**Background**

Sheet-metal and tank shops want to laser-weld seams that are now welded by hand. They need a floor-standing six-axis welding robot arm, delivered with its wire feeding and laser head fitted. Work lies on tables up to 800 mm high. The arm mostly welds slowly, with its joints below 30°/s, and moves fast only between seams.

**Goals**

- Payload 10 kg at the tool flange; reach 1,500 mm to the wrist centre; repeatability ±0.05 mm.

| Axis | Range | Speed |
|---|---|---|
| Waist | ±165° | 148°/s |
| Shoulder | −75° to +135° | 148°/s |
| Elbow | −78° to +76.5° | 150°/s |
| Roll | ±360° | 222°/s |
| Bend | ±115° | 222°/s |
| Twist | ±450° | 360°/s |

- Roll and twist ranges are for the bare wrist. With the welding hose fitted, each must still turn ±90°.
- An overrun of waist, shoulder or elbow at full speed must not damage a main part. Cheap parts may be renewed afterwards.
- The axes keep their zeros for ten months without power.

**Constraints**

- Tool face to ISO 9409-1-50-4-M6.
- It carries a 2 kW laser head with fibre, cooling water, gas and 1.0 mm filler wire from a 5 kg spool, ISO 544 S270.
- The six axes' drives run from a separate cabinet at 230 V and may total 4,250 W.
- Dry indoor hall with dust and spatter: body IP50, wrist IP54.
- Complete with its support, at most 270 kg. Bolted floor area at most 600 × 600 mm.
- 400 a year. Works cost at most €11,000 without laser head and cabinet.
- The maker is a machine builder. Its boring machine takes nothing longer than 750 mm, and tooling must pay back within a year.

---

**What full stretch asks of the shoulder**

The links are 150 mm from waist to shoulder axis, 660 mm of upper arm, then a forearm of 675 mm set 155 mm above the elbow. Reach is 150 + 660 + √(155² + 675²) = 1,503 mm.

The flange lies 127 mm past the wrist centre, so it is up to 1,480 mm from the shoulder. Ten kilograms there take 10 × 9.81 × 1.480 = 145 N m. With the arm's own weight I estimate 572 N m at the shoulder and 205 N m at the elbow. The shoulder therefore decides the layout: whatever rides beyond it must be light.

**Where the weight may ride**

| Choice | Taken | Alternative | Why it loses |
|---|---|---|---|
| Elbow drive | Motor and reducer at the elbow | Motor on the turret with a parallel rod | Saves 7.6 × 9.81 × 0.66 = 49 N m, but adds crank, rod and bearings, whose play adds to the elbow's |
| Upper arm | Carried on one side | Forked, with two cheeks | The second cheek must pass the coaxial motor's cover, 144 mm off the middle |
| Shoulder ratio | 153:1 | 121:1 | 4.8 × 121 × 0.85 = 494 N m, below 572 |
| Wire spool | On the turret | Beside the feeder on the elbow | 5.5 × 9.81 × 0.66 = 36 N m more on a shoulder with none to spare |
| Bend motor | In the fork, with a belt | At the elbow, with shafts and bevel gears | Takes 7 N m off the elbow, but needs gears set for play and fills the cables' way |

The wire feeder does go on the elbow. That keeps the pushed length of wire short.

**Six drives within 4,250 W**

The controller takes 0.5 s to reach full speed. From estimated moving energies of 240, 220 and 48 J, ramping takes 2E/(ωt) = 372, 341 and 73 N m at waist, shoulder and elbow, before the rotors' own share.

| Axis | Motor, reducer | Needs, N m | Gives rated / peak, N m |
|---|---|---|---|
| Waist | 1,500 W, cycloidal 121:1 | 372 ramping | 490 / 1,220 |
| Shoulder | 1,500 W, cycloidal 153:1 | 572 steady, 913 ramping | 572 / 1,029 |
| Elbow | 750 W, cycloidal 121:1 | 205 steady, 278 ramping | 231 / 412 |
| Roll | 200 W, strain wave 80:1 | 12.5 for the 10 kg alone, centred on the flange | 36 / 107 |
| Bend | 200 W, strain wave 80:1 | 12.5 for the 10 kg alone, centred on the flange | 34 / 74 |
| Twist | 100 W, strain wave 50:1 | 9.6 with 10 kg at the head's 98 mm offset | 11 / 33 |

Shoulder and elbow ratings hold at 5 rpm, which is the 30°/s of welding. At 15 rpm they fall to 412 and 167 N m. The shoulder motor turns 148/6 × 153 = 3,774 rpm at full speed, and 5,000 is allowed.

The reducers' own bearings carry the links. Only the wrist needs a second support: a 6808 bearing that slides on a hollow trunnion, because the bend reducer already locates the wrist. Encoders sit on the motors alone. A second set on the outputs would cost six more units, so repeatability rests on the reducers.

**Joining an aluminium arm to a steel reducer**

An iron upper arm with the same walls would weigh more than 2.5 times as much, and the shoulder can't carry that. The arm is cast aluminium, 92 mm thick and 132 mm wide at its waist.

Six M14 screws on a 90 mm circle hold it. At 1,029 N m and a friction of 0.15, each must clamp 1,029 / (6 × 0.045 × 0.15) = 25 kN. Under a bare 21 mm head that presses the casting with 150 MPa; a hardened 28 mm washer brings it to 58 MPa. Fully tightened, at nearly 100 kN, it would still be over 220, and the casting yields at 165, so a lower torque has to be set. A diamond pin clocks the joint.

**Stops that bend**

A rigid stop would pass an overrun into the castings. Soft steel pins with rubber sleeves meet cast ribs or a lug, bend, and are renewed. Their steel must be specified, as ISO 2338 allows 125 to 245 HV.

- Waist, Ø16: 240 J / 270 N m = 51° of 69°.
- Shoulder, Ø20: 220 J and 62 J of fall / 527 N m = 31° of the 42° available.
- Elbow, Ø16: 66 J / 270 N m = 14° of 37°.

They stop the arm too hard for the roll bearing, though. The shoulder's pin holds with 527 × 119/24 = 2,613 N m; less 572 of weight, that is six times the ramp's 341. Ten kilograms at the flange then slow at 46 m/s², and with their weight they tilt the bearing with 10 × (46 + 9.8) × 0.66 = 368 N m. Forearm and wrist add theirs, and the bearing takes 258. The roll reducer needs a stronger one, chosen by the whole tilt at all three stops, and the elbow housing a wider collar to hold it; the added weight must be saved elsewhere beyond the shoulder. The elbow reducer gets 10 × 55.8 × 0.82 = 458 N m from the load alone and takes 412 accelerating; its emergency rating must cover the whole, or a larger one is needed.

**Cables through turning joints**

Seventeen cables and tubes are gripped in the base, rise through a fixed tube in the hollow waist reducer and branch to the motors. A 40 mm conduit takes twelve of them into the open upper arm, and ten of these on into the elbow housing.

The wrist's cables pass through the hollow roll reducer inside a plastic sleeve, then lie in the forearm in six turns. They have 1.14 m between anchors, so a full turn twists them 360 / 1.14 = 316° a metre; they bear 360°. The waist's 165° falls on about 0.47 m of harness, or 351° a metre. The twist motor's leads wind like a clock spring under the fork's cover.

Fibre and water tubes run outside in clips. A floor loop pays out as the waist turns. Loose on the floor it can trip whoever changes spool or cells, so it must run in a ring trough on the pedestal, whose size and weight have to be worked out.

**Pieces for 400 arms a year**

I expect patterns to pay back within a year at this volume and dies not to, which quotes must show, so the links are sand-cast with draft, mostly about 8 mm of wall, and 2 to 3 mm of stock on most larger machined faces.

| Pieces | Material | Process |
|---|---|---|
| Base, turret | Ductile iron | Sand-cast, milled |
| Upper arm, elbow housing, wrist fork and body, motor and fork covers | A356 | Sand-cast, milled |
| Forearm tube | A356 | Sand-cast, turned, drilled |
| Pedestal | S235 | Laser-cut plates and sawn tube, welded; cap faced afterwards |
| Roll flange, cable tube | 6061-T6 | Turned; tube anodised, flange only painted as yet: its seal's track must be hard anodised |
| Trunnion, tool flange, centring spigot | C45 | Turned |
| Roll sleeve | Acetal | Turned |
| Bend sleeve | PA12 | Printed |
| Motor plates, connector plate | S235 | Laser-cut, then milled or tapped |
| Feeder tray, stand foot, elbow's back cover | 5052-H32 | Laser-cut |
| Feeder stand, fibre arm | 6061-T6 | Sawn, drilled |
| Feeder box | DC01 | Laser-cut, bent |
| Spool bracket | S355 | Laser-cut |
| Head bracket | 5052-H32 | Laser-cut, bent, drilled |
| Cable inserts | NBR | Moulded |
| Fork gaskets | NBR | Die-cut |
| Encoder battery board | FR4 | Etched, placed |

Iron suits base and turret, whose weight the shoulder doesn't lift. The upper arm is 840 mm long, too long for the boring machine, so its two pilots are circle-milled. Motors, reducers, belts, bearings, seals, glands, feed unit, spool holder and laser head are bought.

**Assembly, belts and service**

1. The waist reducer is screwed to the turret, set on the base and bolted from below. The base then goes on the pedestal.
2. Shoulder reducer, upper arm and shoulder motor follow, then the elbow with its drives fitted.
3. The wrist is built on the bench together with the forearm tube, which is then screwed to the roll flange.
4. Feeder, spool, head and hose come last.

Each belt is fitted slack, on pulleys with one flange each. Its motor plate is then drawn out in 4 mm slots. Every axis has a slot on both sides of its joint, and a 1/4 inch blade laid in both finds its zero. Two backup cells are changed from outside, one at a time, so the encoders keep counting.

**Check against the brief**

| Target | Verdict |
|---|---|
| 1,500 mm reach | Met: 1,503 mm |
| 10 kg payload | Not shown: at welding pace, with its centre at the flange, I estimate 572 of 572 N m at the shoulder, so nothing is left for error or a centre farther out; the parts must be weighed, then lightened or given a stronger reducer |
| Ranges | Met for the bare wrist; with hose, wire liner and fibre fitted, the ends of travel are to be tested |
| Speeds | 3,774 rpm at most, of 5,000; the motor's torque curve must still show 913 / (153 × 0.85) = 7.0 N m there |
| ±90° with hose | Controller limit; hose to be tested |
| ±0.05 mm | To be tested |
| Overrun | Missed by calculation: with the drives cut the pins absorb it, but the roll bearing is overloaded and the elbow reducer's emergency rating is still to be checked; to be tested with the stronger one |
| Zeros kept ten months | Met with new cells: 2 × 2,600 mAh / 0.6 mA / 24 = 361 days |
| Tool face | Met: ISO 9409-1-50-4-M6 |
| Head, media and 5 kg spool | Met: all carried |
| 230 V, 4,250 W | Met: 2 × 1,500 + 750 + 2 × 200 + 100 = 4,250 W |
| IP50, wrist IP54 | Felt, gaskets and plugs fitted; to be tested. Hose and most tubes at the head still need sleeves against spatter |
| 270 kg | Met without the trough: 232 kg specified; the pieces add up to about 243 kg, which leaves 27 kg for it; to be weighed |
| 600 × 600 mm floor | Met: 500 × 500 mm |
| Tables to 800 mm | Met: the 420 mm pedestal puts the shoulder axis at 925 mm; with the nozzle down on the table the wrist reaches 150 + √(1,353² − 460²) = 1,422 mm |
| €11,000 | Not costed, quotes must be added up before release; sand casting, laser-cut plate and motor-only encoders serve it |

These weak spots stay open:

- The shoulder has no reserve for long work at full stretch, and above welding pace its steady rating and the elbow's are too low there. The mean load of a work cycle must be worked out, and larger reducers taken if it is over.
- The ramp must stay at 0.5 s, or the roll bearing may pass its 258 N m of tilt.
- The fibre bends to about 100 mm radius at the ends of shoulder and elbow travel. The fibre chosen must allow that, or its free lengths must grow.

The model that follows still has the 258 N m roll bearing, the loose floor loop, the painted seal track and the unsleeved hose. It can't be released until all four are changed.

design.py (build123d, millimetres) builds the pieces and their assembly, and ends with product, the parts list, where each made piece names the folder of its shop programs. Its other words: bodies: what moves as one, the first standing still; joins: how the copies of a body hold; joints: a tree, each at 0 in the pose drawn; couples: gears, screws, belts and cables; cables: drawn only; order: each copy with the way it comes from, and how far; show: about six seconds of the product at work; stands: false if it is held, hung or bolted down; mounted: what a wall, door or bench holds; carries: the load of its use; yearly: how many are made in a year; spec: the ratings, loads, sizes and flows of such a product; drives: what moves each axis; tools: tool points with their payload. Part 1 of 6:

FILE: design.py
"""Six-axis welding arm, 1,500 mm reach and 10 kg payload, on its pedestal with wire feeder, spool and laser head."""

import math
from functools import cache
from typing import NamedTuple

from build123d import *


# ---- Axes. Base and turret count z from the mounting face; each link has its origin on the axis that carries it.
SHOULDER_X, SHOULDER_Z = 150, 505
UPPER_ARM = 660
ELBOW_RISE = 155
FOREARM = 675
WAIST_ANGLE, SHOULDER_ANGLE, ELBOW_ANGLE, ROLL_ANGLE, BEND_ANGLE = 26, 16, -12, 10, 86
WAIST_RANGE, SHOULDER_RANGE, ELBOW_RANGE = (-165, 165), (-75, 135), (-78, 76.5)

# ---- Shop practice
DRAFT = 1.5
STOCK = 3  # on machined faces of castings
SPOT = 2  # depth of a spot face
LEAD_IN = 0.5
EDGE_BREAK = 0.4  # on cut edges that a hand meets
SLIP = 0.04  # taken off a spigot that goes into an H7 bore
PRESS = 0.02  # by which a bearing or dowel is tight in its seat
DRILL_POINT, JIG_POINT = 140, 118
PITCH = {3: 0.5, 4: 0.7, 5: 0.8, 6: 1, 8: 1.25, 10: 1.5, 12: 1.75, 14: 2, 16: 2}
TAP_DRILL = {3: 2.5, 4: 3.3, 5: 4.2, 6: 5, 8: 6.8, 10: 8.5, 12: 10.2, 14: 12, 16: 14}
CLEAR = {3: 3.4, 4: 4.5, 5: 5.5, 6: 6.6, 8: 9, 10: 11, 14: 15.5, 16: 18}
HEAD = {3: 5.5, 4: 7, 5: 8.5, 6: 10, 8: 13, 10: 16, 14: 21, 16: 24}  # ISO 4762
KEY = {3: 2.5, 4: 3, 5: 4, 6: 5, 8: 6, 10: 8, 14: 12, 16: 14}
HUB_WASHER = {10: (10.5, 20, 2), 14: (15, 28, 2.5)}  # ISO 7089: bore, which the holes under them share, outside, thickness
O_RING, RING_DEPTH, RING_WIDTH = 2, 1.6, 2.7  # cord, and the groove that squeezes it by a fifth
SHEET, PANEL, PLATE, HEAVY_PLATE, SLAB = 2.28, 3.04, 4.76, 6.35, 15.88
# Zero marks: at an axis' zero, a blade of 1/4 inch ground stock, 18 x 40, lies in the flat-bottomed slots on both sides of the joint; at the twist it lies aslant.
ZERO_W, ZERO_REACH, ZERO_DEPTH, ZERO_CORNER = 6.35, 14, 4, 1.6
STOP_RIB, OVERRUN, BUFFER_WALL = (15, 24), 2, 2  # the ribs that the stop pins meet, at tip and root; degrees from the controller's limit to a rib's foot; the pins' rubber sleeves
MOUNT, MOUNT_BRIDGE, MOUNT_SCREW = (22, 14, 2.5), (12, 8, 6, 8), 4  # cable tie mount: foot; the bridge's distance from the screw, and its sizes
CLIP_BORE, CLIP_D, CLIP_W, CLIP_REACH, CLIP_TAB, CLIP_SCREW = 14, 19, 15, 15, 2, 5  # rubber-lined P-clip, 0.6 tight on the fibre and its two water tubes


class Strand(NamedTuple):
    """A cable or tube of the harness: its diameter, and its layer and angle in the bundle."""
    d: float
    layer: int
    angle: float


# ---- Harness. Each motor has a power cable and an encoder cable.
MEDIA_D, EARTH_D, LEAD_D, CONTROL_D = 6, 3.5, 7, 6
WAIST_PAIR, SHOULDER_PAIR = (Strand(9, 2, 300), Strand(5, 2, 220)), (Strand(9, 2, 260), Strand(5, 2, 340))
ELBOW_PAIR, ROLL_PAIR = (Strand(7, 1, 0), Strand(5, 1, 40)), (Strand(4.5, 1, 80), Strand(4.5, 1, 120))
BEND_PAIR, TWIST_PAIR = (Strand(4.5, 1, 160), Strand(4.5, 1, 200)), (Strand(4.2, 1, 240), Strand(4.2, 1, 280))
FEED_LEAD, CONTROL_LEAD = Strand(LEAD_D, 1, 320), Strand(CONTROL_D, 2, 140)
GAS_TUBE, ARM_EARTH_LEAD, FORK_EARTH_LEAD = Strand(MEDIA_D, 0, 180), Strand(EARTH_D, 0, 60), Strand(EARTH_D, 0, 300)
ARM_STRANDS = [*ELBOW_PAIR, *ROLL_PAIR, *BEND_PAIR, *TWIST_PAIR, FEED_LEAD, GAS_TUBE, ARM_EARTH_LEAD, FORK_EARTH_LEAD]
BASE_STRANDS = [*WAIST_PAIR, *SHOULDER_PAIR, CONTROL_LEAD, *ARM_STRANDS]
WRIST_STRANDS = {FORK_EARTH_LEAD: FORK_EARTH_LEAD} | {s: s._replace(angle=angle) for s, angle in zip(BEND_PAIR + TWIST_PAIR, (45, 315, 135, 225))}
BLANKED = {"Large blanking pin": FEED_LEAD, "Small blanking pin": ARM_EARTH_LEAD}  # these two leave the conduit before the elbow's gland
LAYERS, TUBE_LAYERS, SLEEVE_LAYERS, FORK_LAYERS = (4, 12, 20), (4, 10.4, 17.3), (0, 4.5), (0, 7)  # radii of the layers: in clamp and conduit, waist tube, forearm, and the fork's insert
PINCH = 0.4  # an insert's holes are so much smaller than their cables
HARNESS_INSERT, GLAND_INSERT, FORK_INSERT = (55.5, 20), (40.6, 15), (85, 11)  # diameter and length as moulded; they are squeezed to 54, 40 x 14 and 84 x 10
FORK_WEB = (14, 35, 6)  # of the fork's insert: inner and outer radius, thickness


class Clamp(NamedTuple):
    """A clamp of two half shells, which two screws through their ears draw shut."""
    bore: float
    wall: float
    long: float
    wide: float
    pitch: float
    ear: float
    screw: int


class OverrunStop(NamedTuple):
    """A soft steel pin in the upper arm. It meets a rib a lever's length from its seat, and takes an overrun by bending; it is then renewed."""
    r: float
    angle: float  # from the arm's z
    pin: tuple  # diameter, length
    seat: float
    lever: float
    buffer: float  # length of its rubber sleeve
    boss: tuple  # radius, y of its top


class Servo(NamedTuple):
    """An AC servo motor with brake and absolute encoder; the shaft points up from the flange."""
    frame: float
    length: float
    spigot: float
    circle: float
    screw: int
    flange: float
    shaft: float
    shaft_length: float
    key: float
    plug: float  # height of its two plugs
    plug_at: float  # their distance behind the flange
    flying: bool = False  # in place of plugs, outlets whose leads leave toward the back


class Cycloid(NamedTuple):
    """A two-stage cycloidal reducer; z = 0 is the seat of its flange, and the output looks up."""
    flange: float
    thick: float
    circle: float
    screws: int
    screw: int
    body: float
    pilot: float
    carrier: float
    face: float
    out_circle: float
    out_angles: tuple
    out_screw: int
    bore: float


class Wave(NamedTuple):
    """A strain wave unit with its crossed roller bearing; z = 0 is the seat of its flange, and the output looks up."""
    flange: float
    thick: float
    circle: float
    screws: int
    screw: int
    body: float
    back: float
    output: float
    face: float
    out_circle: float
    out_screws: int
    out_screw: int
    shaft: float


SERVO_1500 = Servo(100, 176, 95, 115, 8, 10, 19, 45, 6, 20, 100)
SERVO_750 = Servo(80, 135, 70, 90, 6, 8, 16, 35, 5, 14, 88)
SERVO_200 = Servo(60, 100, 50, 70, 4, 7, 11, 25, 4, 9, 62)
SERVO_100 = Servo(40, 96, 30, 46, 4, 5, 8, 22, 3, 7, 18, True)
SPIGOT_H = 3
TWO_THREES = (-38, 0, 38, 142, 180, 218)  # output screws lie between the two crankshafts
HUB_DOWEL, HUB_DOWEL_AT = (8, 20), (9, 64)  # so far inside the carrier's rim, and at that angle
HUB_DIAMOND = (7.98, 1.6, 10)  # its head: diameter f7, lands, height; it only clocks the carrier, and bears 0.1 of error in its distance from the pilot
RV_WAIST = Cycloid(222, 22, 204, 8, 10, 182, 22, 140, 44, 112, tuple(range(20, 360, 40)), 10, 66)
RV_SHOULDER = Cycloid(190, 22, 175, 16, 8, 160, 10, 128, 66, 90, TWO_THREES, 14, 32)
RV_ELBOW = Cycloid(145, 20, 135, 16, 6, 124, 8, 100, 57, 72, TWO_THREES, 10, 27)
WAVE_ROLL = Wave(115, 9, 102, 12, 4, 90, 27.5, 76, 21, 57, 12, 4, 35)
WAVE_BEND = Wave(90, 7, 81, 8, 4, 72, 8, 56, 17, 32, 8, 5, 11)
WAVE_TWIST = Wave(80, 7, 73, 8, 3, 62, 24, 60, 15, 54, 8, 3, 16)
WAIST_SEAL, SHOULDER_SEAL, ELBOW_SEAL = (40, 62, 7), (30, 47, 7), (25, 40, 7)  # shaft, bore, width
TUBE_SEAL, ROLL_SEAL = (50, 72, 8), (100, 120, 12)
WRIST_BEARING, GEAR_BEARING = (40, 52, 7), (60, 78, 10)
GEAR_SEAT, GEAR_PLAY = 28, 0.2  # depth of the centre gear's lower bearing in the carrier; end play between its two bearings
BELT_PITCH, BELT_TEETH, BELT_W = 3, 110, 9
ROLL_TEETH, BEND_TEETH = 60, 24
PULLEY_HUB, PULLEY_RIM, PULLEY_FACE = 7, 1.2, 10.3
ROLL_BELT = BELT_PITCH * (BELT_TEETH - ROLL_TEETH) / 2  # between the shafts
BEND_BELT = BELT_PITCH * (BELT_TEETH - BEND_TEETH) / 2
BELT_SLOT = 4  # travel of a motor plate
SLOT_WASHER = (4.3, 9, 0.8)  # ISO 7089 for M4; it bridges the slot under each screw of a motor plate
PLUG_THREAD, PLUG_PITCH, PLUG_COLLAR, PLUG_L = 10, 1, 14, 8  # DIN 908 M10x1

# ---- Pedestal
PEDESTAL_H = 420
CAP, CAP_BORE, CAP_T, CAP_STOCK = 364, 200, 17.5, 19.05
CAP_RIM = 240  # outside this rim, by which it is screwed down, the cap is faced after welding
COLUMN_D, COLUMN_WALL = 304.8, 6.35
SOLE, ANCHOR_PITCH = 500, 430


class Housing(NamedTuple):
    """A bulkhead housing of the B series: its place on the connector plate, and the lengths of its flange, cut-out and screw pattern."""
    at: tuple
    flange: float
    cutout: float
    screws: float


# ---- Base
FOOT, FOOT_H, FOOT_R, BASE_PARTING = 346, 20, 32, 14
FOOT_FAR, FOOT_NEAR, FOOT_SCREW, FOOT_DOWEL = 147, 113, 16, (12, 32)
DIAMOND = (11.97, 2.5, 12)  # head of the second pin: diameter f7, lands, height; it bears 0.12 of error in the pitch, and enters after the round one
DRUM_R, DRUM_TOP_R, BASE_H, BASE_WALL = 152, 146, 240, 8
BOX_X, BOX_W, BOX_H, BOX_STOCK = -248, 184, 216, 5.5
WINDOW_W, WINDOW_Z, WINDOW_H = 132, 114, 152
PLATE_W, PLATE_H, PLATE_SCREWS = 164, 188, (146, 170)
POWER, SIGNAL = Housing((0, 52), 113, 86, 103), Housing((10, -10), 93, 66, 83)  # sizes 16B and 10B, so that the two plugs can't be swapped
HOUSING_W, CUTOUT_W, INSERT_W, HOUSING_SCREWS_W, LEVER_W, HOUSING_H, HOUSING_FLANGE = 43, 35, 34, 32, 57, 29, 5.5  # both sizes share these
BOARD, BOARD_SCREWS, BOARD_AT = (78, 34, 1.6), (70, 26), (-47, -7)
CELL_AT, CELL_THREAD = [(16, -58), (47, -58)], 20  # two holders that are loaded from outside, one at a time
GREASE_AT, GAS_AT, UNION_THREAD, UNION_HEX, UNION_L = (-49, -60), (-20, -60), 14, 17, 22  # M14x1 bulkhead unions
EARTH_AT, DECK_EARTH = (56, 21), (146, 150)  # on the plate; circle and angle under the deck
BOARD_HOLE, CELL_INLETS, OUTLETS = 3.2, [(-27, 0), (-34, 0)], [((k - 2) * 8.5, 0) for k in range(6)]  # the board's sockets: one for each cell, and one for each encoder
DECK_Z, DECK_BOSS_R, CARRIER_Z, FIXTURE_CIRCLE = 120, 82, 140, 224
DECK_RING, DECK_PORT = 90, (82, 80)  # bore of the O-ring under the waist reducer's carrier; circle and angle of the grease port inside it
CLAMP_AT, CLAMP_SEAT, HARNESS_SHELL = (-160, 0, 62), 9, Clamp(54, 3, 20, 86, 72, 6, 6)  # the harness is held here and twists from here to the turret's gland
STOP_R, STOP_Z, STOP_PILLAR, LUG_Z = 125.5, 176, 40, 194  # the turret's lug clears the pillar, so that an overrun only bends the pin: 270 N m through 50 degrees take the 240 J of full speed
STOP_D, WAIST_STOP, WAIST_BUFFER = 16, (80, 30), 48  # the pin, its length and its depth in the pillar; the length of its sleeve
FELT, FELT_GAP = (277, 287, 4), 3  # dust seal between the base's rim and the turret's skirt
WAIST_ZERO = (-26, DRUM_TOP_R - ZERO_DEPTH)  # angle, and radius of the slots' floor
TUBE_BORE, TUBE_TOP, TUBE_FLANGE, TUBE_CIRCLE, TUBE_PILOT = 44, 256, (80, 5), 70, 54

# ---- Turret
NECK_Z, NECK_R = CARRIER_Z + RV_WAIST.face, 113
SKIRT_R, SKIRT_Z, SKIRT_TOP = 149, 245, 292
LAND_R, LAND_Z = 134, BASE_H + FELT_GAP  # the felt runs on this land; inside it the skirt dips into the base
GREASE_Z, GREASE_X = 259, 80  # the plug in the skirt, and where its passage drops into the gear room
EYE_RIDGE, EYE_X, EYE_Z, EYE_PITCH = (36, 110), 110, 624, 72  # two M12 threads for DIN 580 eye bolts, over the folded robot's centre of mass
TURRET_W, TURRET_WALL, TURRET_BACK, THROAT_R, THROAT_Z = 200, 8, -174, 132, 352
HATCH_Z, HATCH_STEP, WEDGE_TOP = 418, 42, 535
HATCH = (-156, 20, 142)  # from, to, width
WAIST_MOTOR_X, WAIST_MOTOR_Z, GEAR_ROOM_Z, GEAR_BOSS_Z = -88, 262, 236, 226
CENTRE_GEAR_D, WAIST_GEAR_Z, WAIST_GEAR_W = 138, 210, 16
BARREL_R, BARREL_END_R, BARREL_NEAR, BARREL_FAR, BARREL_MOUTH = 103, 94, -102, 100, 78
SHOULDER_SEAT, SHOULDER_MOTOR_Y = -72, -42
SHOULDER_COVER_CIRCLE, SHOULDER_COVER_H = 171, 44
GLAND_PAD, GLAND_Y, GLAND_AT = (-62, 40, 296, 404), -118, (-5, 342)  # x from, x to, z from, z to
SOCKET_Y, SOCKET_AT, SOCKET_SIZE, SOCKET_PITCH = -103, (-112, 348), (28, 80, 16), 66
SPOOL_PAD_Y, SPOOL_PAD_AT, SPOOL_PAD_PITCH = 103, (-115, 350), 50
WEDGE_FLANGE, WEDGE_W, WEDGE_BACK, WEDGE_LOW, WEDGE_WALL = (188, 7), 150, -158, 34, 5
WEDGE_SCREWS_X, WEDGE_SCREWS_Y = (-135, 15), 85
FIBRE_ARM, FIBRE_ARM_AT, FIBRE_ARM_ANGLE = (15.875, 280), (10, -141, 256), -54  # from the skirt, behind the hanging line, it carries the fibre round outside the connector box and its plugs
FIBRE_STUD, TOMMY_HOLE = (10, 35), (5, 40)  # its stud; the cross hole by which it is tightened

# ---- Upper arm
ARM_OUT, ARM_PARTING, ARM_IN, ARM_WALL = -196, -116, -104, 8
ARM_ROWS = [  # y; radius of the shoulder hub, half width at the waist, radius of the elbow hub
    (ARM_PARTING, 99, 66, 81), (-134, 98, 65, 80), (-152, 95, 63, 77), (-168, 88, 59, 72),
    (-181, 80, 54, 67), (-191, 73, 47, 62), (ARM_OUT, 68, 40, 58)]
ARM_ROOM_ROWS = [(ARM_IN - ARM_WALL, 85, 53, 67), (-119, 90, 57, 72), (-152, 86, 54, 68), (-174, 76, 48, 62), (ARM_OUT + ARM_WALL, 65, 38, 54)]
SHOULDER_DISH = (61, 33, 120, -166)  # radius, radius of the tip, distance to the tip's centre, y of the floor
ELBOW_DISH = (49, 31, 98, -158)
SHOULDER_HUB_R, ELBOW_HUB_R = 90, 72  # where the hollow begins
ARM_PLUG, HUB_RING = 20, 52  # grease drains, off the axis, and the bore of the O-rings round them
# Shoulder: the pin yields at 527 N m, or 22 kN, against 13 kN of drive and weight. Full speed with 10 kg (220 J, and 62 J of fall) bends it 31 of its 42 degrees; its seat sees 129 MPa of 165.
# Elbow: 270 N m, or 7.5 kN, against 6.2 kN. 48 J and 18 J of fall bend it 14 of its 37 degrees; its seat sees 125 MPa.
SHOULDER_STOP, ELBOW_STOP = OverrunStop(119, 28, (20, 100), 56, 24, 20, (22, -172)), OverrunStop(99, 180, (16, 90), 37, 36, 16, (26, -141))
ARM_CLIPS = [(12, 320), (12, 400)]  # x and z of the screws of the fibre's clips, so far from both joints that it bends gently
ARM_MOUNTS, ARM_EARTH = [(SHOULDER_DISH[3], 62), (ELBOW_STOP.boss[1], 541)], (-14, 62)  # y and z of the conduit's anchors; x and z of the earth screw
ARM_FIXTURE = [(16, 124), (19, 570)]  # pairs of holes by which the casting is screwed down for milling
SHOULDER_ZERO, ELBOW_ZERO = 90, 100  # angles from z

# ---- Elbow housing
ELBOW_W, ELBOW_WALL, ELBOW_BACK, ELBOW_FRONT, ELBOW_TOP, ELBOW_CHIN = 146, 8, -80, 136, 228, 86
ELBOW_R, ELBOW_NEAR, ELBOW_FAR, ELBOW_MOUTH = 84, -102, 76, 64
ELBOW_PARTING_R = ELBOW_R + 2
ELBOW_CORE_TAPER = 2  # the barrel's wall thickens from the parting toward the risers on motor seat and mouth
ELBOW_STEP_Z, ELBOW_STEP = 98, 3  # under the forearm's box the sides are set back
ELBOW_SEAT, ELBOW_MOTOR_Y = -74, -45
ELBOW_COVER_CIRCLE, ELBOW_COVER_H = 146, 26
COLLAR_R, COLLAR_X, ROLL_SEAT, ROLL_WALL_X = 70, 152, 119, 101
PORT_AT, PORT_R, PORT_Y, LEAD_PORT_AT, LEAD_PORT_D = (8, 160), 56, -86, (-12, 127), 12
PAD_X, PAD_SIZE, PAD_Z, PAD_SCREWS = 52, (-56, 122, 104), 234, (72, 70)  # from, to, width
BACK_WINDOW, BACK_CAP, BACK_Z, BACK_SCREWS, BACK_GROMMETS = (98, 156), (128, 184), 124, (113, 160), [(-25, -60), (32, -60)]
ROLL_POSTS, POST_L = (74, 24), 25
ROLL_MOTOR_X = ROLL_SEAT - WAVE_ROLL.back - POST_L - PLATE
CONDUIT_D, BUSH_BORE, BUSH_GRIP, BUSH_L, BUSH_NUT = 40, 50, 10, 36, (60, 6)  # M50 x 1.5 glands; their lock nuts
BUSH_ROOM, BUSH_WAY, BUSH_RING = (12, 26), 34, 42  # the insert's room below the collar, from and to; the bore on both sides of it; the pressure ring's thread
LATCH = (1.5, 2)  # height and width of the ribs that lie in a conduit's corrugations

# ---- Forearm
ROLL_FLANGE_D, ROLL_FLANGE_X, TUBE_X, FORK_X = 138, 154, 166, 437
FOREARM_D, FOREARM_WALL, FOREARM_SPIGOT, FOREARM_MOUTH = 104, 6, (90, 4), 76
FOREARM_FLANGE, REAR_CIRCLE, FRONT_D, FRONT_CIRCLE, FOREARM_SCREWS = 12, 124, 128, 117, 8
SLEEVE_D, SLEEVE_BORE, SLEEVE_X = 27, 23, 70
HELIX_R, HELIX_X, HELIX_TURNS, HELIX_LEAD = 27, (210, 380), 6, 30  # in the tube the wrist cables are coiled, and take up the roll by one turn more or less
FOREARM_DOWEL, FOREARM_PLAY = (5, 16), 0.1  # one clocks each end of the tube; its spigots are H7/e8, so that spigot and dowel go in together

# ---- Wrist: the fork counts x from the wrist centre, the body z along the tool's axis
FORK_H, FORK_W, CHEEK_R, FORK_GAP, FORK_THROAT, FORK_BACK = 100, 120, 61, 78, -79, -217
FORK_ROOM = (-208, -96, 96, 84)  # from, to, width, height
FORK_WINDOW, FORK_POCKET = ((-200, -173), -96, 64), (-194, -79, 67, 8)  # from, to, height, depth
FORK_INSERT_SEAT = (84, 14)  # diameter and depth; the tube's spigot presses the insert into it
BEND_PLATE_SCREWS = (-183, -89, 20)
COVER_STEPS = [(-213, 46, 58, 6), (-209, 34, 48, 17), (-156, 22, 38, 24)]  # from, half height, radius, top
COVER_SCREWS, COVER_WALL = [(-203, 40), (-125, 40), (-60, 40), (37, 38)], 3.5
GASKET, GASKET_GAP, GASKET_ROOM = 1, 0.8, (-205, 34, 47)  # as cut, as fitted; its opening: from, half height, radius
BEND_SEAT, TRUNNION_SEAT, TRUNNION_CIRCLE = 48, -52, 65
TRUNNION, TRUNNION_SHOULDER = (54, 74, 6, 34), (44, 2)  # neck, flange, its thickness, bore; the step for the bearing's inner ring. The bearing goes in through the neck's seat
GUIDE_D, GUIDE_BORE, GUIDE_L, GUIDE_COLLAR, GUIDE_PLAY = 32, 28, 55, 1.5, 0.3  # the bend sleeve turns with the wrist inside the trunnion, and carries the twist motor's leads
GUIDE_KEY, HORN, HORN_ANGLE, HORN_TIE_Z = (22, 7), (36, 11), 180, (38.5, 51)  # radius and size of its key; where its horn begins, and how far off the axis; the horn's angle from z; its holes for a tie
BODY_R, BODY_W, NOSE_R, NOSE_Z, TWIST_SEAT = 50, 70, 45, (62, 76, 100), 90
BODY_ROOM, BODY_WALL = 47, 8
BEND_ZERO, ZERO_LUG = (55.5, 2.8), (12, 18)  # floor of both slots, and corners of the fork's long one; the body's lug that stands as high as the cheek
FORK_MOUNT, FORK_EARTH = (-84, -8), (-70, 18)  # x and z under the near cover
COIL_R, COIL_Y = (39, 34, (GUIDE_D + TWIST_PAIR[0].d) / 2), (-66, -70.5)  # there the twist motor's leads lie in a turn and a half like a clock's spring, and take up the bend by winding
TOOL_FLANGE_D, TOOL_FLANGE_H = 63, 22  # ISO 9409-1-50-4-M6
TOOL_CIRCLE, TOOL_PILOT, TOOL_DOWEL = 50, (31.5, 6), (6, 14)
CENTRING, HEAD_DOWEL, HEAD_DOWEL_PITCH = (20, 12, 5, 12), (5, 16), 40  # the bracket's spigot: shank, its length, collar's height, bore
HEAD_DIAMOND = (4.98, 1, 6)  # head of the laser head's second pin: diameter f7, lands, height; it bears 0.1 of error in the pitch, and enters after the round one
TOOL_Z = TWIST_SEAT + WAVE_TWIST.face + TOOL_FLANGE_H

# ---- Welding gear
SPACER, STAND_FOOT, STAND_FOOT_SCREWS = (101.6, 101.6, 25.4), (140, 104), (122, 80)
TRAY = (-100, 186, 124)  # from, to, width
TRAY_TIE = [(-89, -51), (-73, -51)]  # holes for the tie that holds the fibre to its tail
FEEDER_X, FEEDER_W, FEEDER_H, FEEDER_LIP = (-44, 176), 136, 178, 30
FEEDER_Z = PAD_Z + HEAVY_PLATE + SPACER[2] + HEAVY_PLATE
HOSE_Z, HOSE_D, LEAD_Z = 370, 38, 318
HOSE_GLAND_L, HOSE_SHELL, HOSE_CLAMP_Z = 14, Clamp(37.5, 4, 20, 56, 47, 8, 4), 182  # the hose is latched in a gland at the feeder, and clamped to the head's bracket
FEEDER_MID = sum(FEEDER_X) / 2
DRIVE_SCREWS, HOOD_SCREWS = (164, 24), (184, 21)  # pitch along, and across or up
HOSE_HOLE, LEAD_HOLE, REAR_HOLES = BUSH_BORE + 0.5, 20, ((0, HOSE_Z), (-30, 345), (30, 345), (42, 392))
HEAD_Y, HEAD_TOP, NOZZLE_TIP, HEAD_SCREWS, HEAD_SCREWS_Z = -98, 228, 585, (26, 60), 380
BRACKET_Y, BRACKET_W, BRACKET_L, BRACKET_T, BRACKET_BEND = -56, 56, 297, SLAB, 32  # the plate is bent at twice its thickness, and the bend begins clear of the tool screws' heads
SPOOL_AT, SPOOL_D, SPOOL_W, SPOOL_CIRCLE = (-185, 490), 280, 107, 78
SPOOL_SIZE, SPOOL_PLAY = (270, 100, 50.5), 0.5  # ISO 544 spool S270: outside, width, bore; its side play
LINER_AT, LINER_ANGLE, LINER_D, LINER_RISE = (-312, 640), 130, 9, 36
FIBRE_D, COUPLER_AT, COUPLER_D, COUPLER_L = 8, (-230, -400), 28, 110
WATER_D, WATER_L, WATER_OFF = 14, 46, (54, 30)  # the water couplings, so far beside it
FIBRE_LAY, WATER_LAY, GUARD_D = 3.3, (4.3, 45), 18  # fibre and water lie so far off their bundle's middle, the tubes at this angle; its guard sleeve at the tray

UP = (Align.CENTER, Align.CENTER, Align.MIN)
DOWN = (Align.CENTER, Align.CENTER, Align.MAX)
X, Y, Z = Vector(1, 0, 0), Vector(0, 1, 0), Vector(0, 0, 1)


def facing(out, *origin):
    """The plane through a point whose z looks along out."""
    return Plane(origin, x_dir=Y if abs(out.X) > 0.9 else X, z_dir=out)


def ring(plane, circle, count, start=0):
    """Points on a bolt circle: so many, evenly spaced, or at the angles given."""
    angles = count if isinstance(count, tuple) else [start + 360 * k / count for k in range(count)]
    return [plane.from_local_coords((circle / 2 * math.cos(math.radians(a)), circle / 2 * math.sin(math.radians(a)))) for a in angles]


def grid(plane, across, high, rows=2):
    """Points in two columns about the plane's origin."""
    return [plane.from_local_coords((side * across / 2, high * (k / (rows - 1) - 0.5))) for side in (-1, 1) for k in range(rows)]


def outline(*corners):
    """A face through corners (u, v), or (u, v, radius) where they are rounded."""
    with BuildSketch() as sketch:
        with BuildLine():
            Polyline(*[c[:2] for c in corners], close=True)
        make_face()
        for c in corners:
            if len(c) > 2:
                fillet(sketch.vertices().sort_by_distance((*c[:2], 0))[0], c[2])
    face = sketch.face()
    return face if face.normal_at().Z > 0 else -face


def oblong(u0, u1, v0, v1, radius):
    return outline((u0, v0, radius), (u1, v0, radius), (u1, v1, radius), (u0, v1, radius))


def spun(plane, *corners):
    """An outline (radius, height) revolved about the plane's z."""
    with BuildPart() as body:
        revolve(Plane.XZ * outline(*corners), Axis.Z)
    return plane * body.part


def drawn(plane, face, depth, edge=0, draft=DRAFT):
    """A face on the plane, raised along the plane's z with draft, its far edge rounded."""
    with BuildPart() as body:
        extrude(face, depth, dir=Z, taper=draft)
        if edge:
            fillet(body.faces().sort_by(Axis.Z)[-1].edges(), edge)
    return plane * body.part


def drawn_both(plane, face, depth, edge=0, draft=DRAFT):
    """The same on both sides of a parting plane."""
    half = drawn(plane, face, depth, edge, draft)
    return half + half.mirror(plane)


class Bore(NamedTuple):
    """A round, flat-bottomed cut into a face; a fit has a lead-in."""
    face: Plane
    d: float
    depth: float
    fit: bool = False
    above: float = 0  # metal that stands over the face is cut away as well

    def cutter(self):
        r, lead = self.d / 2, LEAD_IN * self.fit
        mouth = [(r, -lead), (r + lead, 0), (0, 0)] if lead else [(r, self.above), (0, self.above)]
        return [spun(self.face, (0, -self.depth), (r, -self.depth), *mouth)]


class Holes(NamedTuple):
    """Like holes, drilled against out. A tapped one is given by its thread's size and length."""
    at: list
    out: Vector
    d: float
    depth: float
    kind: str = "through"  # through, blind, reamed, reamed in a jig, tapped, tapped through or plug
    sink: tuple = ()  # a counterbore or spot face above the mouth: diameter, height

    @property
    def pitch(self):
        return PLUG_PITCH if self.kind == "plug" else PITCH[self.d]

    @property
    def drill(self):
        return self.d - PLUG_PITCH if self.kind == "plug" else TAP_DRILL[self.d] if "tapped" in self.kind else round(self.d) - (0.2 if self.d < 13 else 0.5) if "reamed" in self.kind else self.d

    @property
    def drilled(self):
        """Depth of the drill's full diameter."""
        return self.depth + (3 * self.pitch if self.kind == "tapped" else 1 if "reamed" in self.kind else 0)

    def cutter(self):
        r, core = self.d / 2, self.drill / 2
        point = core / math.tan(math.radians(DRILL_POINT / 2))
        end = [(0, -self.drilled - point), (core, -self.drilled), (core, -self.depth)] if self.kind in ("tapped", "reamed") else [(0, -self.depth - point * (self.kind == "blind"))]
        if self.kind == "reamed in a jig":
            end = [(0, -self.drilled - core / math.tan(math.radians(JIG_POINT / 2))), (core, -self.drilled), (r, -self.drilled)]
        mouth = [(self.sink[0] / 2, 0), (self.sink[0] / 2, self.sink[1]), (0, self.sink[1])] if self.sink else [(0, 0)]
        one = spun(Plane.XY, *end, (r, -self.depth), (r, 0), *mouth)
        return [facing(self.out, *p) * one for p in self.at]

    def threads(self):
        tapped = "tapped" in self.kind or self.kind == "plug"
        return [{"male": False, "d": self.d, "pitch": self.pitch, "from": list(p), "to": list(p - self.out * self.depth)} for p in self.at if tapped]

    def seats(self, grip=0):
        """Where the heads bear of screws that go into these holes through so much."""
        return [facing(self.out, *(p + self.out * grip)).location for p in self.at]


class Notch(NamedTuple):
    """A zero mark: a slot with parallel flanks, milled into a rim from its end face, down to the radius floor."""
    face: Plane
    toward: Vector
    floor: float
    length: float
    corner: float = ZERO_CORNER

    def cutter(self):
        with BuildPart() as slot:
            with BuildSketch(Plane(self.face.origin + self.toward * (self.floor + ZERO_REACH / 2), self.toward, self.face.z_dir).offset(1)):
                RectangleRounded(ZERO_REACH, ZERO_W, self.corner)
            extrude(amount=-self.length - 1)
        return [slot.part]


def cutters(cuts):
    return [solid for cut in cuts.values() for solid in cut.cutter()]


def motor_holes(face, servo, depth, start=45):
    return Holes(ring(face, servo.circle, 4, start), face.z_dir, servo.screw, depth, "tapped")


def flange_holes(face, unit, depth, kind="tapped"):
    return Holes(ring(face, unit.circle, unit.screws, 180 / unit.screws), face.z_dir, unit.screw, depth, kind)


def plug_holes(points, out, depth):
    return Holes([Vector(p) for p in points], out, PLUG_THREAD, depth, "plug")


def dowel_holes(points, out, d, depth, tight=True, kind="reamed"):
    """Reamed so that a pin is pressed in, or slides in."""
    return Holes(points, out, d - PRESS if tight else d + PRESS, depth, kind)


def leaning(angle):
    """The direction so far from z toward x."""
    return Z.rotate(Axis.Y, angle)


def stop_ribs(centre, stop, ends, barrel):
    """Two ribs along a barrel, which the tip of the arm's pin meets just past the ends of its path."""
    ribs, clear = [], OVERRUN + math.degrees(math.asin((stop.pin[0] / 2 + BUFFER_WALL) / stop.r))
    for end, way in zip(ends, (-1, 1)):
        out, back = leaning(end + way * clear), leaning(end + way * (clear + 90))
        root, tip = centre + out * (barrel - 10), centre + out * (stop.r + 10)
        corners = (root, ()), (tip, (3,)), (tip + back * STOP_RIB[0], (4,)), (root + back * STOP_RIB[1], ())
        face = outline(*[(p.X, p.Z, *radius) for p, radius in corners[::-way]])
        ribs += [drawn(Plane.XZ, face, -ARM_IN - stop.lever), drawn(Plane.XZ, face, 10, 2).mirror(Plane.XZ)]
    return ribs


# ======== Base

def base_face(out, z):
    return facing(out, 0, 0, z)


def foot_points(z, hand):
    """One hole at each corner of the foot, all turned the same way."""
    return [Vector(FOOT_FAR, -hand * FOOT_NEAR, z).rotate(Axis.Z, 90 * k) for k in range(4)]


BASE_BACK = facing(-X, BOX_X, 0, WINDOW_Z)
BASE_CUTS = {
    "carrier recess": Bore(base_face(Z, CARRIER_Z + 3), RV_WAIST.carrier, 3, True),
    "carrier O-ring": Bore(base_face(Z, CARRIER_Z), DECK_RING + 2 * O_RING, RING_DEPTH),
    "tube O-ring": Bore(base_face(-Z, DECK_Z), TUBE_PILOT + 2 * RING_WIDTH, RING_DEPTH),
    "tube bore": Bore(base_face(-Z, DECK_Z + RING_DEPTH), TUBE_PILOT, CARRIER_Z - DECK_Z - 2 * RING_DEPTH, True),
    "deck seat": Bore(base_face(-Z, DECK_Z - STOCK), 2 * DECK_BOSS_R, STOCK),
    "deck top": Bore(base_face(Z, CARRIER_Z + 3 + STOCK), 2 * DECK_BOSS_R, STOCK),
    "foot bolts": Holes(foot_points(FOOT_H - SPOT, 1), Z, CLEAR[FOOT_SCREW], FOOT_H, sink=(28, SPOT + 1)),
    "foot dowels": dowel_holes(foot_points(0, -1), -Z, FOOT_DOWEL[0], FOOT_H, False),
    **{f"dowel lead-in {k}": Bore(facing(-Z, *p), FOOT_DOWEL[0] + PRESS, 3, True) for k, p in enumerate(foot_points(0, -1), 1)},
    "carrier screws": Holes(ring(base_face(-Z, DECK_Z), RV_WAIST.out_circle, RV_WAIST.out_angles), -Z, CLEAR[RV_WAIST.out_screw], CARRIER_Z - DECK_Z),
    "tube screws": Holes(ring(base_face(-Z, DECK_Z), TUBE_CIRCLE, 3), -Z, 4, 9, "tapped"),
    "earth screw": Holes(ring(base_face(-Z, DECK_Z), DECK_EARTH[0], 1, DECK_EARTH[1]), -Z, 4, 8, "tapped"),
    "grease port": Holes(ring(base_face(-Z, DECK_Z), DECK_PORT[0], 1, DECK_PORT[1]), -Z, 6, CARRIER_Z - DECK_Z - RING_DEPTH, "tapped through"),
    "clamp screw": Holes([Vector(CLAMP_AT[0], 0, CLAMP_SEAT)], -Z, CLEAR[8], BASE_PARTING + BASE_WALL - CLAMP_SEAT, sink=(HEAD[8] + 2, CLAMP_SEAT)),
    "plate screws": Holes(grid(BASE_BACK, *PLATE_SCREWS, 3), -X, 5, 9, "tapped"),
    "fixture": Holes(ring(base_face(Z, CARRIER_Z - 4), FIXTURE_CIRCLE, 6, 30), Z, CLEAR[6], CARRIER_Z - DECK_Z - 6),
    "stop pin": dowel_holes([Vector(-STOP_R, 0, STOP_Z)], Z, STOP_D, WAIST_STOP[1]),
    "zero mark": Notch(base_face(Z, BASE_H), X.rotate(Axis.Z, WAIST_ZERO[0]), WAIST_ZERO[1], 10),
}


@cache
def base_outer():
    parting = Plane.XY.offset(BASE_PARTING)
    foot = oblong(-FOOT / 2, FOOT / 2, -FOOT / 2, FOOT / 2, FOOT_R)
    with BuildPart() as outer:
        add(spun(Plane.XY, (0, BASE_PARTING), (DRUM_R, BASE_PARTING), (DRUM_TOP_R, BASE_H + STOCK), (0, BASE_H + STOCK)))
        add(drawn(parting, oblong(BOX_X - BOX_STOCK, 0, -BOX_W / 2, BOX_W / 2, 10), BOX_H - BASE_PARTING, 8, 1.1))
        fillet(outer.edges(Select.NEW).filter_by(lambda e: e.center().Z > BASE_PARTING + 1), 6)
        add(drawn(parting, foot, FOOT_H - BASE_PARTING, 4))
        add(spun(Plane.XY, (0, FOOT_H - 2), (DRUM_R + 12, FOOT_H - 2), (DRUM_R + 12, FOOT_H), (DRUM_R + 0.5, FOOT_H, 10), (DRUM_R - 1.5, FOOT_H + 18), (0, FOOT_H + 18)))
        add(drawn(base_face(-Z, BASE_PARTING), foot, BASE_PARTING + STOCK))
    return outer.part


@cache
def base_room():
    """A well for the waist reducer, and under its deck a cable room that opens into the connector box."""
    low, high, top = DRUM_R - BASE_WALL, DRUM_TOP_R - BASE_WALL, CARRIER_Z + 3 + STOCK
    box = BOX_W / 2 - BASE_WALL
    with BuildPart() as box_room:
        add(drawn(Plane.XY.offset(BASE_PARTING + BASE_WALL), oblong(BOX_X + 16, -100, -box, box, 8), BOX_H - BASE_PARTING - 2 * BASE_WALL, 6))
        with Locations((0, 0, DECK_Z - 8)):
            Cylinder(DRUM_R - 3, BASE_H, align=UP, mode=Mode.SUBTRACT)
    with BuildPart() as room:
        add(spun(Plane.XY, (0, -STOCK), (low, -STOCK), (low - 3, DECK_Z + 3, 10), (DECK_BOSS_R + 4, DECK_Z + 3, 4), (DECK_BOSS_R - 4, DECK_Z - STOCK), (TUBE_PILOT / 2 - STOCK, DECK_Z - STOCK),
                 (TUBE_PILOT / 2 - STOCK, top), (DECK_BOSS_R - 4, top), (DECK_BOSS_R + 6, CARRIER_Z - 4, 5), (high, CARRIER_Z - 4, 8), (high, BASE_H + STOCK), (0, BASE_H + STOCK)))
        add(drawn(Plane.XY.offset(DECK_Z + 6), oblong(-high - 8, -STOP_R + 12, -STOP_PILLAR / 2, STOP_PILLAR / 2, 6), STOP_Z - DECK_Z - 6, draft=1), mode=Mode.SUBTRACT)  # pillar of the waist stop
        add(box_room.part)
        extrude(BASE_BACK.offset(-26) * oblong(-WINDOW_W / 2, WINDOW_W / 2, -WINDOW_H / 2, WINDOW_H / 2, 12), 36)
    return room.part


def make_base():
    with BuildPart() as base:
        add(base_outer())
        add(base_room(), mode=Mode.SUBTRACT)
        for face in (base_face(-Z, 0), base_face(Z, BASE_H), BASE_BACK):
            split(bisect_by=face, keep=Keep.BOTTOM)
        add(cutters(BASE_CUTS), mode=Mode.SUBTRACT)
    return base.part


# ======== Turret

def shoulder_face(out, y):
    return facing(out, SHOULDER_X, y, SHOULDER_Z)


def side_face(out, y, at):
    return facing(out, at[0], y, at[1])


WAIST_MOTOR_FACE = facing(Z, WAIST_MOTOR_X, 0, WAIST_MOTOR_Z)
FIBRE_ARM_FACE = Plane(FIBRE_ARM_AT, Y.rotate(Axis.Z, FIBRE_ARM_ANGLE), X.rotate(Axis.Z, FIBRE_ARM_ANGLE))
SHOULDER_PILOT_Y = SHOULDER_SEAT + RV_SHOULDER.pilot + 1
TURRET_CUTS = {
    "waist pilot": Bore(base_face(-Z, NECK_Z), RV_WAIST.body, RV_WAIST.pilot + 1, True),
    "boss face": Bore(base_face(-Z, GEAR_BOSS_Z - STOCK), GEAR_BEARING[1] + 24, STOCK),
    "gear bearing": Bore(base_face(-Z, GEAR_BOSS_Z), GEAR_BEARING[1], GEAR_BEARING[2], True),
    "tube seal": Bore(base_face(-Z, GEAR_BOSS_Z + GEAR_BEARING[2]), TUBE_SEAL[1], TUBE_SEAL[2] + 1, True),
    "tube way": Bore(base_face(-Z, GEAR_ROOM_Z), TUBE_SEAL[0] + 6, WAIST_MOTOR_Z - GEAR_ROOM_Z + STOCK),
    "waist motor spigot": Bore(WAIST_MOTOR_FACE, SERVO_1500.spigot, SPIGOT_H + 1, True),
    "waist seal": Bore(WAIST_MOTOR_FACE.offset(-SPIGOT_H - 1), WAIST_SEAL[1], WAIST_SEAL[2] + 1, True),
    "pinion way": Bore(WAIST_MOTOR_FACE, WAIST_SEAL[0] + 2, WAIST_MOTOR_Z - WAIST_GEAR_Z + 4),
    "shoulder flange room": Bore(shoulder_face(-Y, BARREL_NEAR), RV_SHOULDER.flange + 2, SHOULDER_SEAT - BARREL_NEAR),
    "shoulder pilot": Bore(shoulder_face(-Y, SHOULDER_SEAT), RV_SHOULDER.body, RV_SHOULDER.pilot + 1, True),
    "shoulder motor seat": Bore(shoulder_face(Y, SHOULDER_MOTOR_Y + STOCK), 148, STOCK),
    "shoulder motor spigot": Bore(shoulder_face(Y, SHOULDER_MOTOR_Y), SERVO_1500.spigot, SPIGOT_H + 1, True),
    "shoulder seal": Bore(shoulder_face(Y, SHOULDER_MOTOR_Y - SPIGOT_H - 1), SHOULDER_SEAL[1], SHOULDER_SEAL[2] + 1, True),
    "gear way": Bore(shoulder_face(Y, SHOULDER_MOTOR_Y), SHOULDER_SEAL[0] + 8, SHOULDER_MOTOR_Y - SHOULDER_PILOT_Y + STOCK),
    "bush seat": Bore(side_face(-Y, GLAND_Y - SPOT, GLAND_AT), BUSH_BORE + 18, SPOT),
    "conduit bush": Bore(side_face(-Y, GLAND_Y, GLAND_AT), BUSH_BORE + 0.5, 34),
    "socket way": Holes([side_face(-Y, SOCKET_Y, SOCKET_AT).origin], -Y, 18, 18),
    "waist reducer": flange_holes(base_face(-Z, NECK_Z), RV_WAIST, 21),
    "waist motor": motor_holes(WAIST_MOTOR_FACE, SERVO_1500, 12),
    "grease plug": Holes([Vector(SKIRT_R - SPOT, 0, GREASE_Z)], X, PLUG_THREAD, PLUG_L + 2, "plug", (PLUG_COLLAR + 3, SPOT + 1)),
    "grease passage": Holes([Vector(SKIRT_R - SPOT, 0, GREASE_Z)], X, PLUG_THREAD - PLUG_PITCH, SKIRT_R - SPOT - GREASE_X + 2, "blind"),
    "grease drop": Holes([Vector(GREASE_X, 0, GEAR_ROOM_Z - 4)], -Z, 8.5, GREASE_Z - GEAR_ROOM_Z + 4, "blind"),
    "eye bolts": Holes(ring(facing(Z, EYE_X, 0, EYE_Z), EYE_PITCH, 2, 90), Z, 12, 21, "tapped"),
    "fibre arm": Holes([FIBRE_ARM_FACE.origin], FIBRE_ARM_FACE.z_dir, FIBRE_STUD[0], 18, "tapped", (18, 17)),
    "waist zero mark": Notch(base_face(-Z, LAND_Z), X.rotate(Axis.Z, WAIST_ZERO[0]), WAIST_ZERO[1], 10),
    "shoulder zero mark": Notch(shoulder_face(-Y, BARREL_NEAR), leaning(SHOULDER_ZERO), RV_SHOULDER.flange / 2 - 1, 7),  # right through the rim
    "wedge cover": Holes([Vector(x, side * WEDGE_SCREWS_Y, HATCH_Z) for x in WEDGE_SCREWS_X for side in (-1, 1)], Z, 5, 12, "tapped"),
    "shoulder reducer": flange_holes(shoulder_face(-Y, SHOULDER_SEAT), RV_SHOULDER, 15),

    "shoulder motor": motor_holes(shoulder_face(Y, SHOULDER_MOTOR_Y), SERVO_1500, 12, 0),
    "shoulder plug": plug_holes(ring(shoulder_face(Y, SHOULDER_MOTOR_Y), 120, 1, -45), Y, SHOULDER_MOTOR_Y - SHOULDER_PILOT_Y + STOCK),
    "shoulder cover": Holes(ring(shoulder_face(Y, BARREL_FAR), SHOULDER_COVER_CIRCLE, 4), Y, 5, 11, "tapped"),
    "socket screws": Holes(ring(side_face(-Y, SOCKET_Y, SOCKET_AT), SOCKET_PITCH, 2, 90), -Y, 4, 8, "tapped"),
    "spool bracket": Holes(grid(side_face(Y, SPOOL_PAD_Y, SPOOL_PAD_AT), SPOOL_PAD_PITCH, SPOOL_PAD_PITCH), Y, 8, 18, "tapped through"),
}
WAIST_SEAT = (WAIST_MOTOR_X - 54, 2, 126)  # milled seat of the waist motor: from, to, width


def turret_side(inset=0):
    """The turret's body from the side: a wedge that rises to the shoulder barrel and drops straight down in front."""
    floor = WAIST_MOTOR_Z - 3 if inset else SKIRT_Z + 1
    front, r = SHOULDER_X + 40 - inset, 26 - inset
    return outline((TURRET_BACK + inset, floor, r), (front, floor, r), (front, SHOULDER_Z, r), (SHOULDER_X + 5 - inset, 588 - inset, r), (TURRET_BACK + inset, 448 - inset, r))


def turret_throat(inset=0):
    """What is turned away in front, so that the skirt narrows to a waist and flares out under the barrel."""
    with BuildSketch(Plane.XZ.rotated((0, 0, -80))) as section:
        with BuildLine():
            low, high = (SKIRT_R - 4 - inset, SKIRT_TOP - 4), (SHOULDER_X + 30 - inset, SHOULDER_Z - 50 + inset / 2)
            ThreePointArc(low, (THROAT_R - inset, THROAT_Z), high)
            Polyline(high, (260, high[1]), (260, NECK_Z), (low[0], NECK_Z), low)
        make_face()
    with BuildPart() as throat:
        revolve(section.sketch, Axis.Z, 160)
    return throat.part


@cache
def turret_outer():
    half, rim = TURRET_W / 2, HATCH_Z + STOCK
    with BuildPart() as outer:
        add(drawn_both(Plane.XZ, turret_side(), half - 2, 18))
        add(turret_throat(), mode=Mode.SUBTRACT)
        fillet(outer.edges(Select.NEW), 6)
        add(spun(shoulder_face(Y, 0), (0, BARREL_NEAR - 18), (BARREL_R - 0.4, BARREL_NEAR - 18), (BARREL_R + 2.9, 0, 100), (BARREL_END_R - 1.7, BARREL_FAR + 18), (0, BARREL_FAR + 18)))
        fillet(outer.edges(Select.NEW), 10)
        for end in (shoulder_face(-Y, BARREL_NEAR - STOCK), shoulder_face(Y, BARREL_FAR + STOCK)):
            split(bisect_by=end, keep=Keep.BOTTOM)
        add(stop_ribs(Vector(SHOULDER_X, 0, SHOULDER_Z), SHOULDER_STOP, [SHOULDER_STOP.angle + limit for limit in SHOULDER_RANGE], BARREL_R))
        add(drawn_both(Plane.XZ, outline((TURRET_BACK - 40, rim + 3), (HATCH_STEP, rim + 3), (HATCH_STEP, 640), (TURRET_BACK - 40, 640)), half + 15, draft=-DRAFT), mode=Mode.SUBTRACT)
        add(spun(Plane.XY, (0, NECK_Z - STOCK), (NECK_R, NECK_Z - STOCK), (NECK_R, SKIRT_Z - 5, 4), (SKIRT_R, SKIRT_Z, 3), (SKIRT_R, SKIRT_TOP, 8), (80, SKIRT_TOP + 16), (0, SKIRT_TOP + 16)))
        fillet(outer.edges(Select.NEW), 12)
        add(spun(Plane.XY, (NECK_R - 9, LAND_Z - 8), (SKIRT_R - 2, LAND_Z - STOCK), (SKIRT_R - 2, SKIRT_Z + 4), (NECK_R - 9, SKIRT_Z + 4)))
        add(drawn_both(Plane.XZ, oblong(NECK_R - 8, STOP_R + 6.5, LUG_Z, SKIRT_Z + 4, 4), 8, 3))  # lug of the waist stop
        add(drawn_both(Plane.XZ, oblong(EYE_X - EYE_RIDGE[0] / 2, EYE_X + EYE_RIDGE[0] / 2, EYE_Z - 46, EYE_Z + STOCK + 1, 3), EYE_RIDGE[1] / 2, 2))
        near = Plane.XZ.offset(half - 12)
        add(drawn(near, oblong(*GLAND_PAD, 14), -GLAND_Y + SPOT - half + 12, 8, 5))
        fillet(outer.edges(Select.NEW), 5)
        add(drawn(near, oblong(SOCKET_AT[0] - 24, SOCKET_AT[0] + 24, SOCKET_AT[1] - 48, SOCKET_AT[1] + 48, 8), -SOCKET_Y + 2 - half + 12, draft=5))
        pad = oblong(SPOOL_PAD_AT[0] - 40, SPOOL_PAD_AT[0] + 40, SPOOL_PAD_AT[1] - 40, SPOOL_PAD_AT[1] + 40, 10)
        add(drawn(near, pad, SPOOL_PAD_Y + 2 - half + 12, draft=5).mirror(Plane.XZ))
    return outer.part


@cache
def turret_room():
    """One hollow for both motors and the harness, the waist's gear room under it, and the shoulder reducer's pocket."""
    half, seat = TURRET_W / 2 - 2 - TURRET_WALL, WAIST_MOTOR_Z + STOCK
    with BuildPart() as room:
        add(drawn_both(Plane.XZ, turret_side(TURRET_WALL), half, 10))
        add(turret_throat(TURRET_WALL + 1), mode=Mode.SUBTRACT)
        with Locations((HATCH_STEP + TURRET_WALL, 0, HATCH_Z - 18)):
            Box(400, 400, 400, align=(Align.MAX, Align.CENTER, Align.MIN), mode=Mode.SUBTRACT)
        wall, top = BARREL_R - 9, SHOULDER_MOTOR_Y + STOCK
        motor_seat = [(0, top), (70, top), (75, top - 5)]
        add(spun(shoulder_face(Y, 0), *motor_seat, (BARREL_R, top - 5), (BARREL_R, BARREL_NEAR), (0, BARREL_NEAR)), mode=Mode.SUBTRACT)
        with Locations(shoulder_face(Y, BARREL_FAR - 18)):
            Cylinder(BARREL_END_R, 100, align=UP, mode=Mode.SUBTRACT)
        add(spun(Plane.XY, (0, WAIST_MOTOR_Z - 4), (SKIRT_R - 11, WAIST_MOTOR_Z - 4, 6), (SKIRT_R - 11, SKIRT_TOP - 9, 6), (80, SKIRT_TOP + 5), (0, SKIRT_TOP + 5)))
        add(drawn(Plane.XY.offset(SKIRT_Z), oblong(WAIST_SEAT[0] + 1, WAIST_SEAT[1] - 1, 1 - WAIST_SEAT[2] / 2, WAIST_SEAT[2] / 2 - 1, 10), seat - SKIRT_Z, draft=2), mode=Mode.SUBTRACT)
        add(drawn(Plane.XY.offset(SKIRT_Z), oblong(GREASE_X - 14, SKIRT_R - 4, -12, 12, 8), GREASE_Z + 11 - SKIRT_Z, 5, 2), mode=Mode.SUBTRACT)  # round the grease passage
        add(drawn(Plane((*FIBRE_ARM_AT[:2], SKIRT_Z), FIBRE_ARM_FACE.z_dir, Z), oblong(-30, 14, -15, 15, 8), FIBRE_ARM_AT[2] + 15 - SKIRT_Z, 5, 2), mode=Mode.SUBTRACT)  # round the fibre arm's stud
        extrude(Plane.XY.offset(HATCH_Z - 30) * oblong(HATCH[0], HATCH[1], -HATCH[2] / 2, HATCH[2] / 2, 20), 40)
        add(spun(shoulder_face(Y, 0), *motor_seat, (wall, top - 5, 8), (wall, 10, 60), (BARREL_END_R - 7, BARREL_FAR - 26, 6), (BARREL_MOUTH, BARREL_FAR - 18, 4), (BARREL_MOUTH, BARREL_FAR + STOCK), (0, BARREL_FAR + STOCK)))
        flange, pilot = RV_SHOULDER.flange / 2 + 1 - STOCK, RV_SHOULDER.body / 2 - STOCK
        add(spun(shoulder_face(Y, 0), (0, BARREL_NEAR - STOCK), (flange, BARREL_NEAR - STOCK), (flange - 1, SHOULDER_SEAT - STOCK), (pilot, SHOULDER_SEAT - STOCK), (pilot - 1, SHOULDER_PILOT_Y - STOCK),
                 (16, SHOULDER_PILOT_Y - STOCK), (16, top), (0, top)))
        pilot, boss = RV_WAIST.body / 2 - STOCK, GEAR_BOSS_Z - STOCK
        add(spun(Plane.XY, (0, NECK_Z - STOCK), (pilot, NECK_Z - STOCK), (pilot, GEAR_ROOM_Z, 10), (51, GEAR_ROOM_Z, 4), (48, boss), (25, boss), (25, seat + 2), (0, seat + 2)))
    return room.part


def make_turret():
    with BuildPart() as turret:
        add(turret_outer())
        add(turret_room(), mode=Mode.SUBTRACT)
        for face in (base_face(-Z, NECK_Z), base_face(Z, EYE_Z)):
            split(bisect_by=face, keep=Keep.BOTTOM)
        add(tube(2 * LAND_R, 2 * SKIRT_R + 20, LAND_Z - 10, LAND_Z), mode=Mode.SUBTRACT)
        with Locations((HATCH_STEP - 3, 0, HATCH_Z)):
            Box(300, 300, 10, align=(Align.MAX, Align.CENTER, Align.MIN), mode=Mode.SUBTRACT)
        extrude(Plane.XY.offset(WAIST_MOTOR_Z) * oblong(*WAIST_SEAT[:2], -WAIST_SEAT[2] / 2, WAIST_SEAT[2] / 2, 10), STOCK, mode=Mode.SUBTRACT)
        with Locations(shoulder_face(-Y, BARREL_NEAR), shoulder_face(Y, BARREL_FAR)):
            Cylinder(BARREL_R + 12, STOCK, align=UP, mode=Mode.SUBTRACT)
        with Locations(side_face(-Y, SOCKET_Y, SOCKET_AT), side_face(Y, SPOOL_PAD_Y, SPOOL_PAD_AT)):
            Box(90, 98, STOCK, align=UP, mode=Mode.SUBTRACT)
        add(cutters(TURRET_CUTS), mode=Mode.SUBTRACT)
    return turret.part


WEDGE_CUTS = {"screws": Holes([Vector(p.X, p.Y, WEDGE_FLANGE[1] - SPOT) for p in TURRET_CUTS["wedge cover"].at], Z, CLEAR[5], WEDGE_FLANGE[1], sink=(11, SPOT + 2))}


def wedge_hood(inset=0):
    front, high, lean = HATCH_STEP - 5 - inset, WEDGE_TOP - HATCH_Z - inset, math.tan(math.radians(2))
    back, low = WEDGE_BACK + inset, WEDGE_LOW - inset
    with BuildPart() as hood:
        add(drawn(Plane.XY.offset(-STOCK), oblong(back, front, inset - WEDGE_W / 2, WEDGE_W / 2 - inset, 20 - inset), high + 20, draft=2))
        split(bisect_by=Plane((back, 0, low), z_dir=(low - high, 0, front - high * lean - back)), keep=Keep.BOTTOM)
        fillet(hood.faces().filter_by(lambda f: f.normal_at().Z > 0.5)[0].edges(), 13 - inset)
    return hood.part


@cache
def wedge_cover_outer():
    with BuildPart() as outer:
        add(wedge_hood())
        add(drawn(Plane.XY.offset(-STOCK), oblong(WEDGE_BACK - 8, HATCH_STEP - 4, -WEDGE_FLANGE[0] / 2, WEDGE_FLANGE[0] / 2, 16), WEDGE_FLANGE[1] + STOCK, draft=2))
        fillet(outer.edges(Select.NEW).filter_by(lambda e: e.center().Z > 0), 2.5)
    return outer.part


def make_wedge_cover():
    with BuildPart() as cover:
        add(wedge_cover_outer())
        add(wedge_hood(WEDGE_WALL), mode=Mode.SUBTRACT)
        split(bisect_by=Plane.XY)
        add(cutters(WEDGE_CUTS), mode=Mode.SUBTRACT)
    return cover.part


# ======== Round motor covers: domed cups with four sunk screws

DOME_WALL, DOME_SEAT = 5, 6


class Dome(NamedTuple):
    r: float
    high: float
    edge: float
    circle: float

    def cuts(self):
        return {"screws": Holes(ring(Plane.XY.offset(DOME_SEAT), self.circle, 4), Z, CLEAR[5], DOME_SEAT + 1, sink=(10, SPOT + 1))}

    def cup(self, wall=0):
        return spun(Plane.XY, (0, -STOCK), (self.r - wall, -STOCK), (self.r - wall - self.high / 12, self.high - wall - 3, self.edge - wall), (self.r / 3, self.high - wall, 200), (0, self.high - wall))

    def notches(self, half, z):
        """Open toward the rim, round each screw."""
        notch = drawn(Plane.XY.offset(z), outline((self.circle / 2 - half, -half, half - 1), (self.r + 9, -half), (self.r + 9, half), (self.circle / 2 - half, half, half - 1)), self.high + 5, draft=-DRAFT)
        return [notch.rotate(Axis.Z, 90 * k) for k in range(4)]

    def outer(self):
        return self.cup() - self.notches(6, DOME_SEAT + SPOT)

    def room(self):
        return self.cup(DOME_WALL) - self.notches(6 + DOME_WALL, -STOCK - 1)


SHOULDER_DOME = Dome(BARREL_END_R - 0.5, SHOULDER_COVER_H, 32, SHOULDER_COVER_CIRCLE)
ELBOW_DOME = Dome(ELBOW_R - 1, ELBOW_COVER_H, 14, ELBOW_COVER_CIRCLE)


def dome_cover(dome):
    with BuildPart() as cover:
        add(dome.outer())
        add(dome.room(), mode=Mode.SUBTRACT)
        split(bisect_by=Plane.XY)
        add(cutters(dome.cuts()), mode=Mode.SUBTRACT)
    return cover.part


def make_shoulder_cover():
    return dome_cover(SHOULDER_DOME)


def make_elbow_cover():
    return dome_cover(ELBOW_DOME)


# ======== Upper arm: z runs from the shoulder to the elbow

def arm_face(out, y, z):
    return facing(out, 0, y, z)


def hub_dowel(face, unit):
    return ring(face, unit.carrier - 2 * HUB_DOWEL_AT[0], 1, HUB_DOWEL_AT[1])


def stop_at(z, stop):
    return Vector(0, ARM_IN, z) + leaning(stop.angle) * stop.r


def hub_cuts(name, z, unit, seat, floor, stop, zero, rim):
    face, washer = seat - unit.face, HUB_WASHER[unit.out_screw]
    return {
        # The arm is too long for the boring machine, so its pilots are circle-milled to the gauge
        f"{name} pilot": Bore(arm_face(Y, face + 4, z), unit.carrier, 4, True),
        f"{name} O-ring": Bore(arm_face(Y, face, z), HUB_RING + 2 * O_RING, RING_DEPTH),
        f"{name} screws": Holes(ring(arm_face(-Y, floor + SPOT, z), unit.out_circle, unit.out_angles), -Y, washer[0], face - floor, sink=(washer[1] + 1, SPOT + 1)),
        f"{name} plug": Holes([Vector(0, floor + SPOT, z - ARM_PLUG)], -Y, PLUG_THREAD, face - floor, "plug", (PLUG_COLLAR + 2, SPOT + 1)),
        f"{name} dowel": dowel_holes(hub_dowel(arm_face(-Y, face, z), unit), Y, HUB_DOWEL[0], HUB_DOWEL[1] / 2, kind="reamed in a jig"),
        f"{name} stop pin": dowel_holes([stop_at(z, stop)], Y, stop.pin[0], stop.seat, kind="reamed in a jig"),
        f"{name} zero mark": Notch(arm_face(Y, ARM_IN, z), leaning(zero), rim - ZERO_DEPTH, 12),
    }
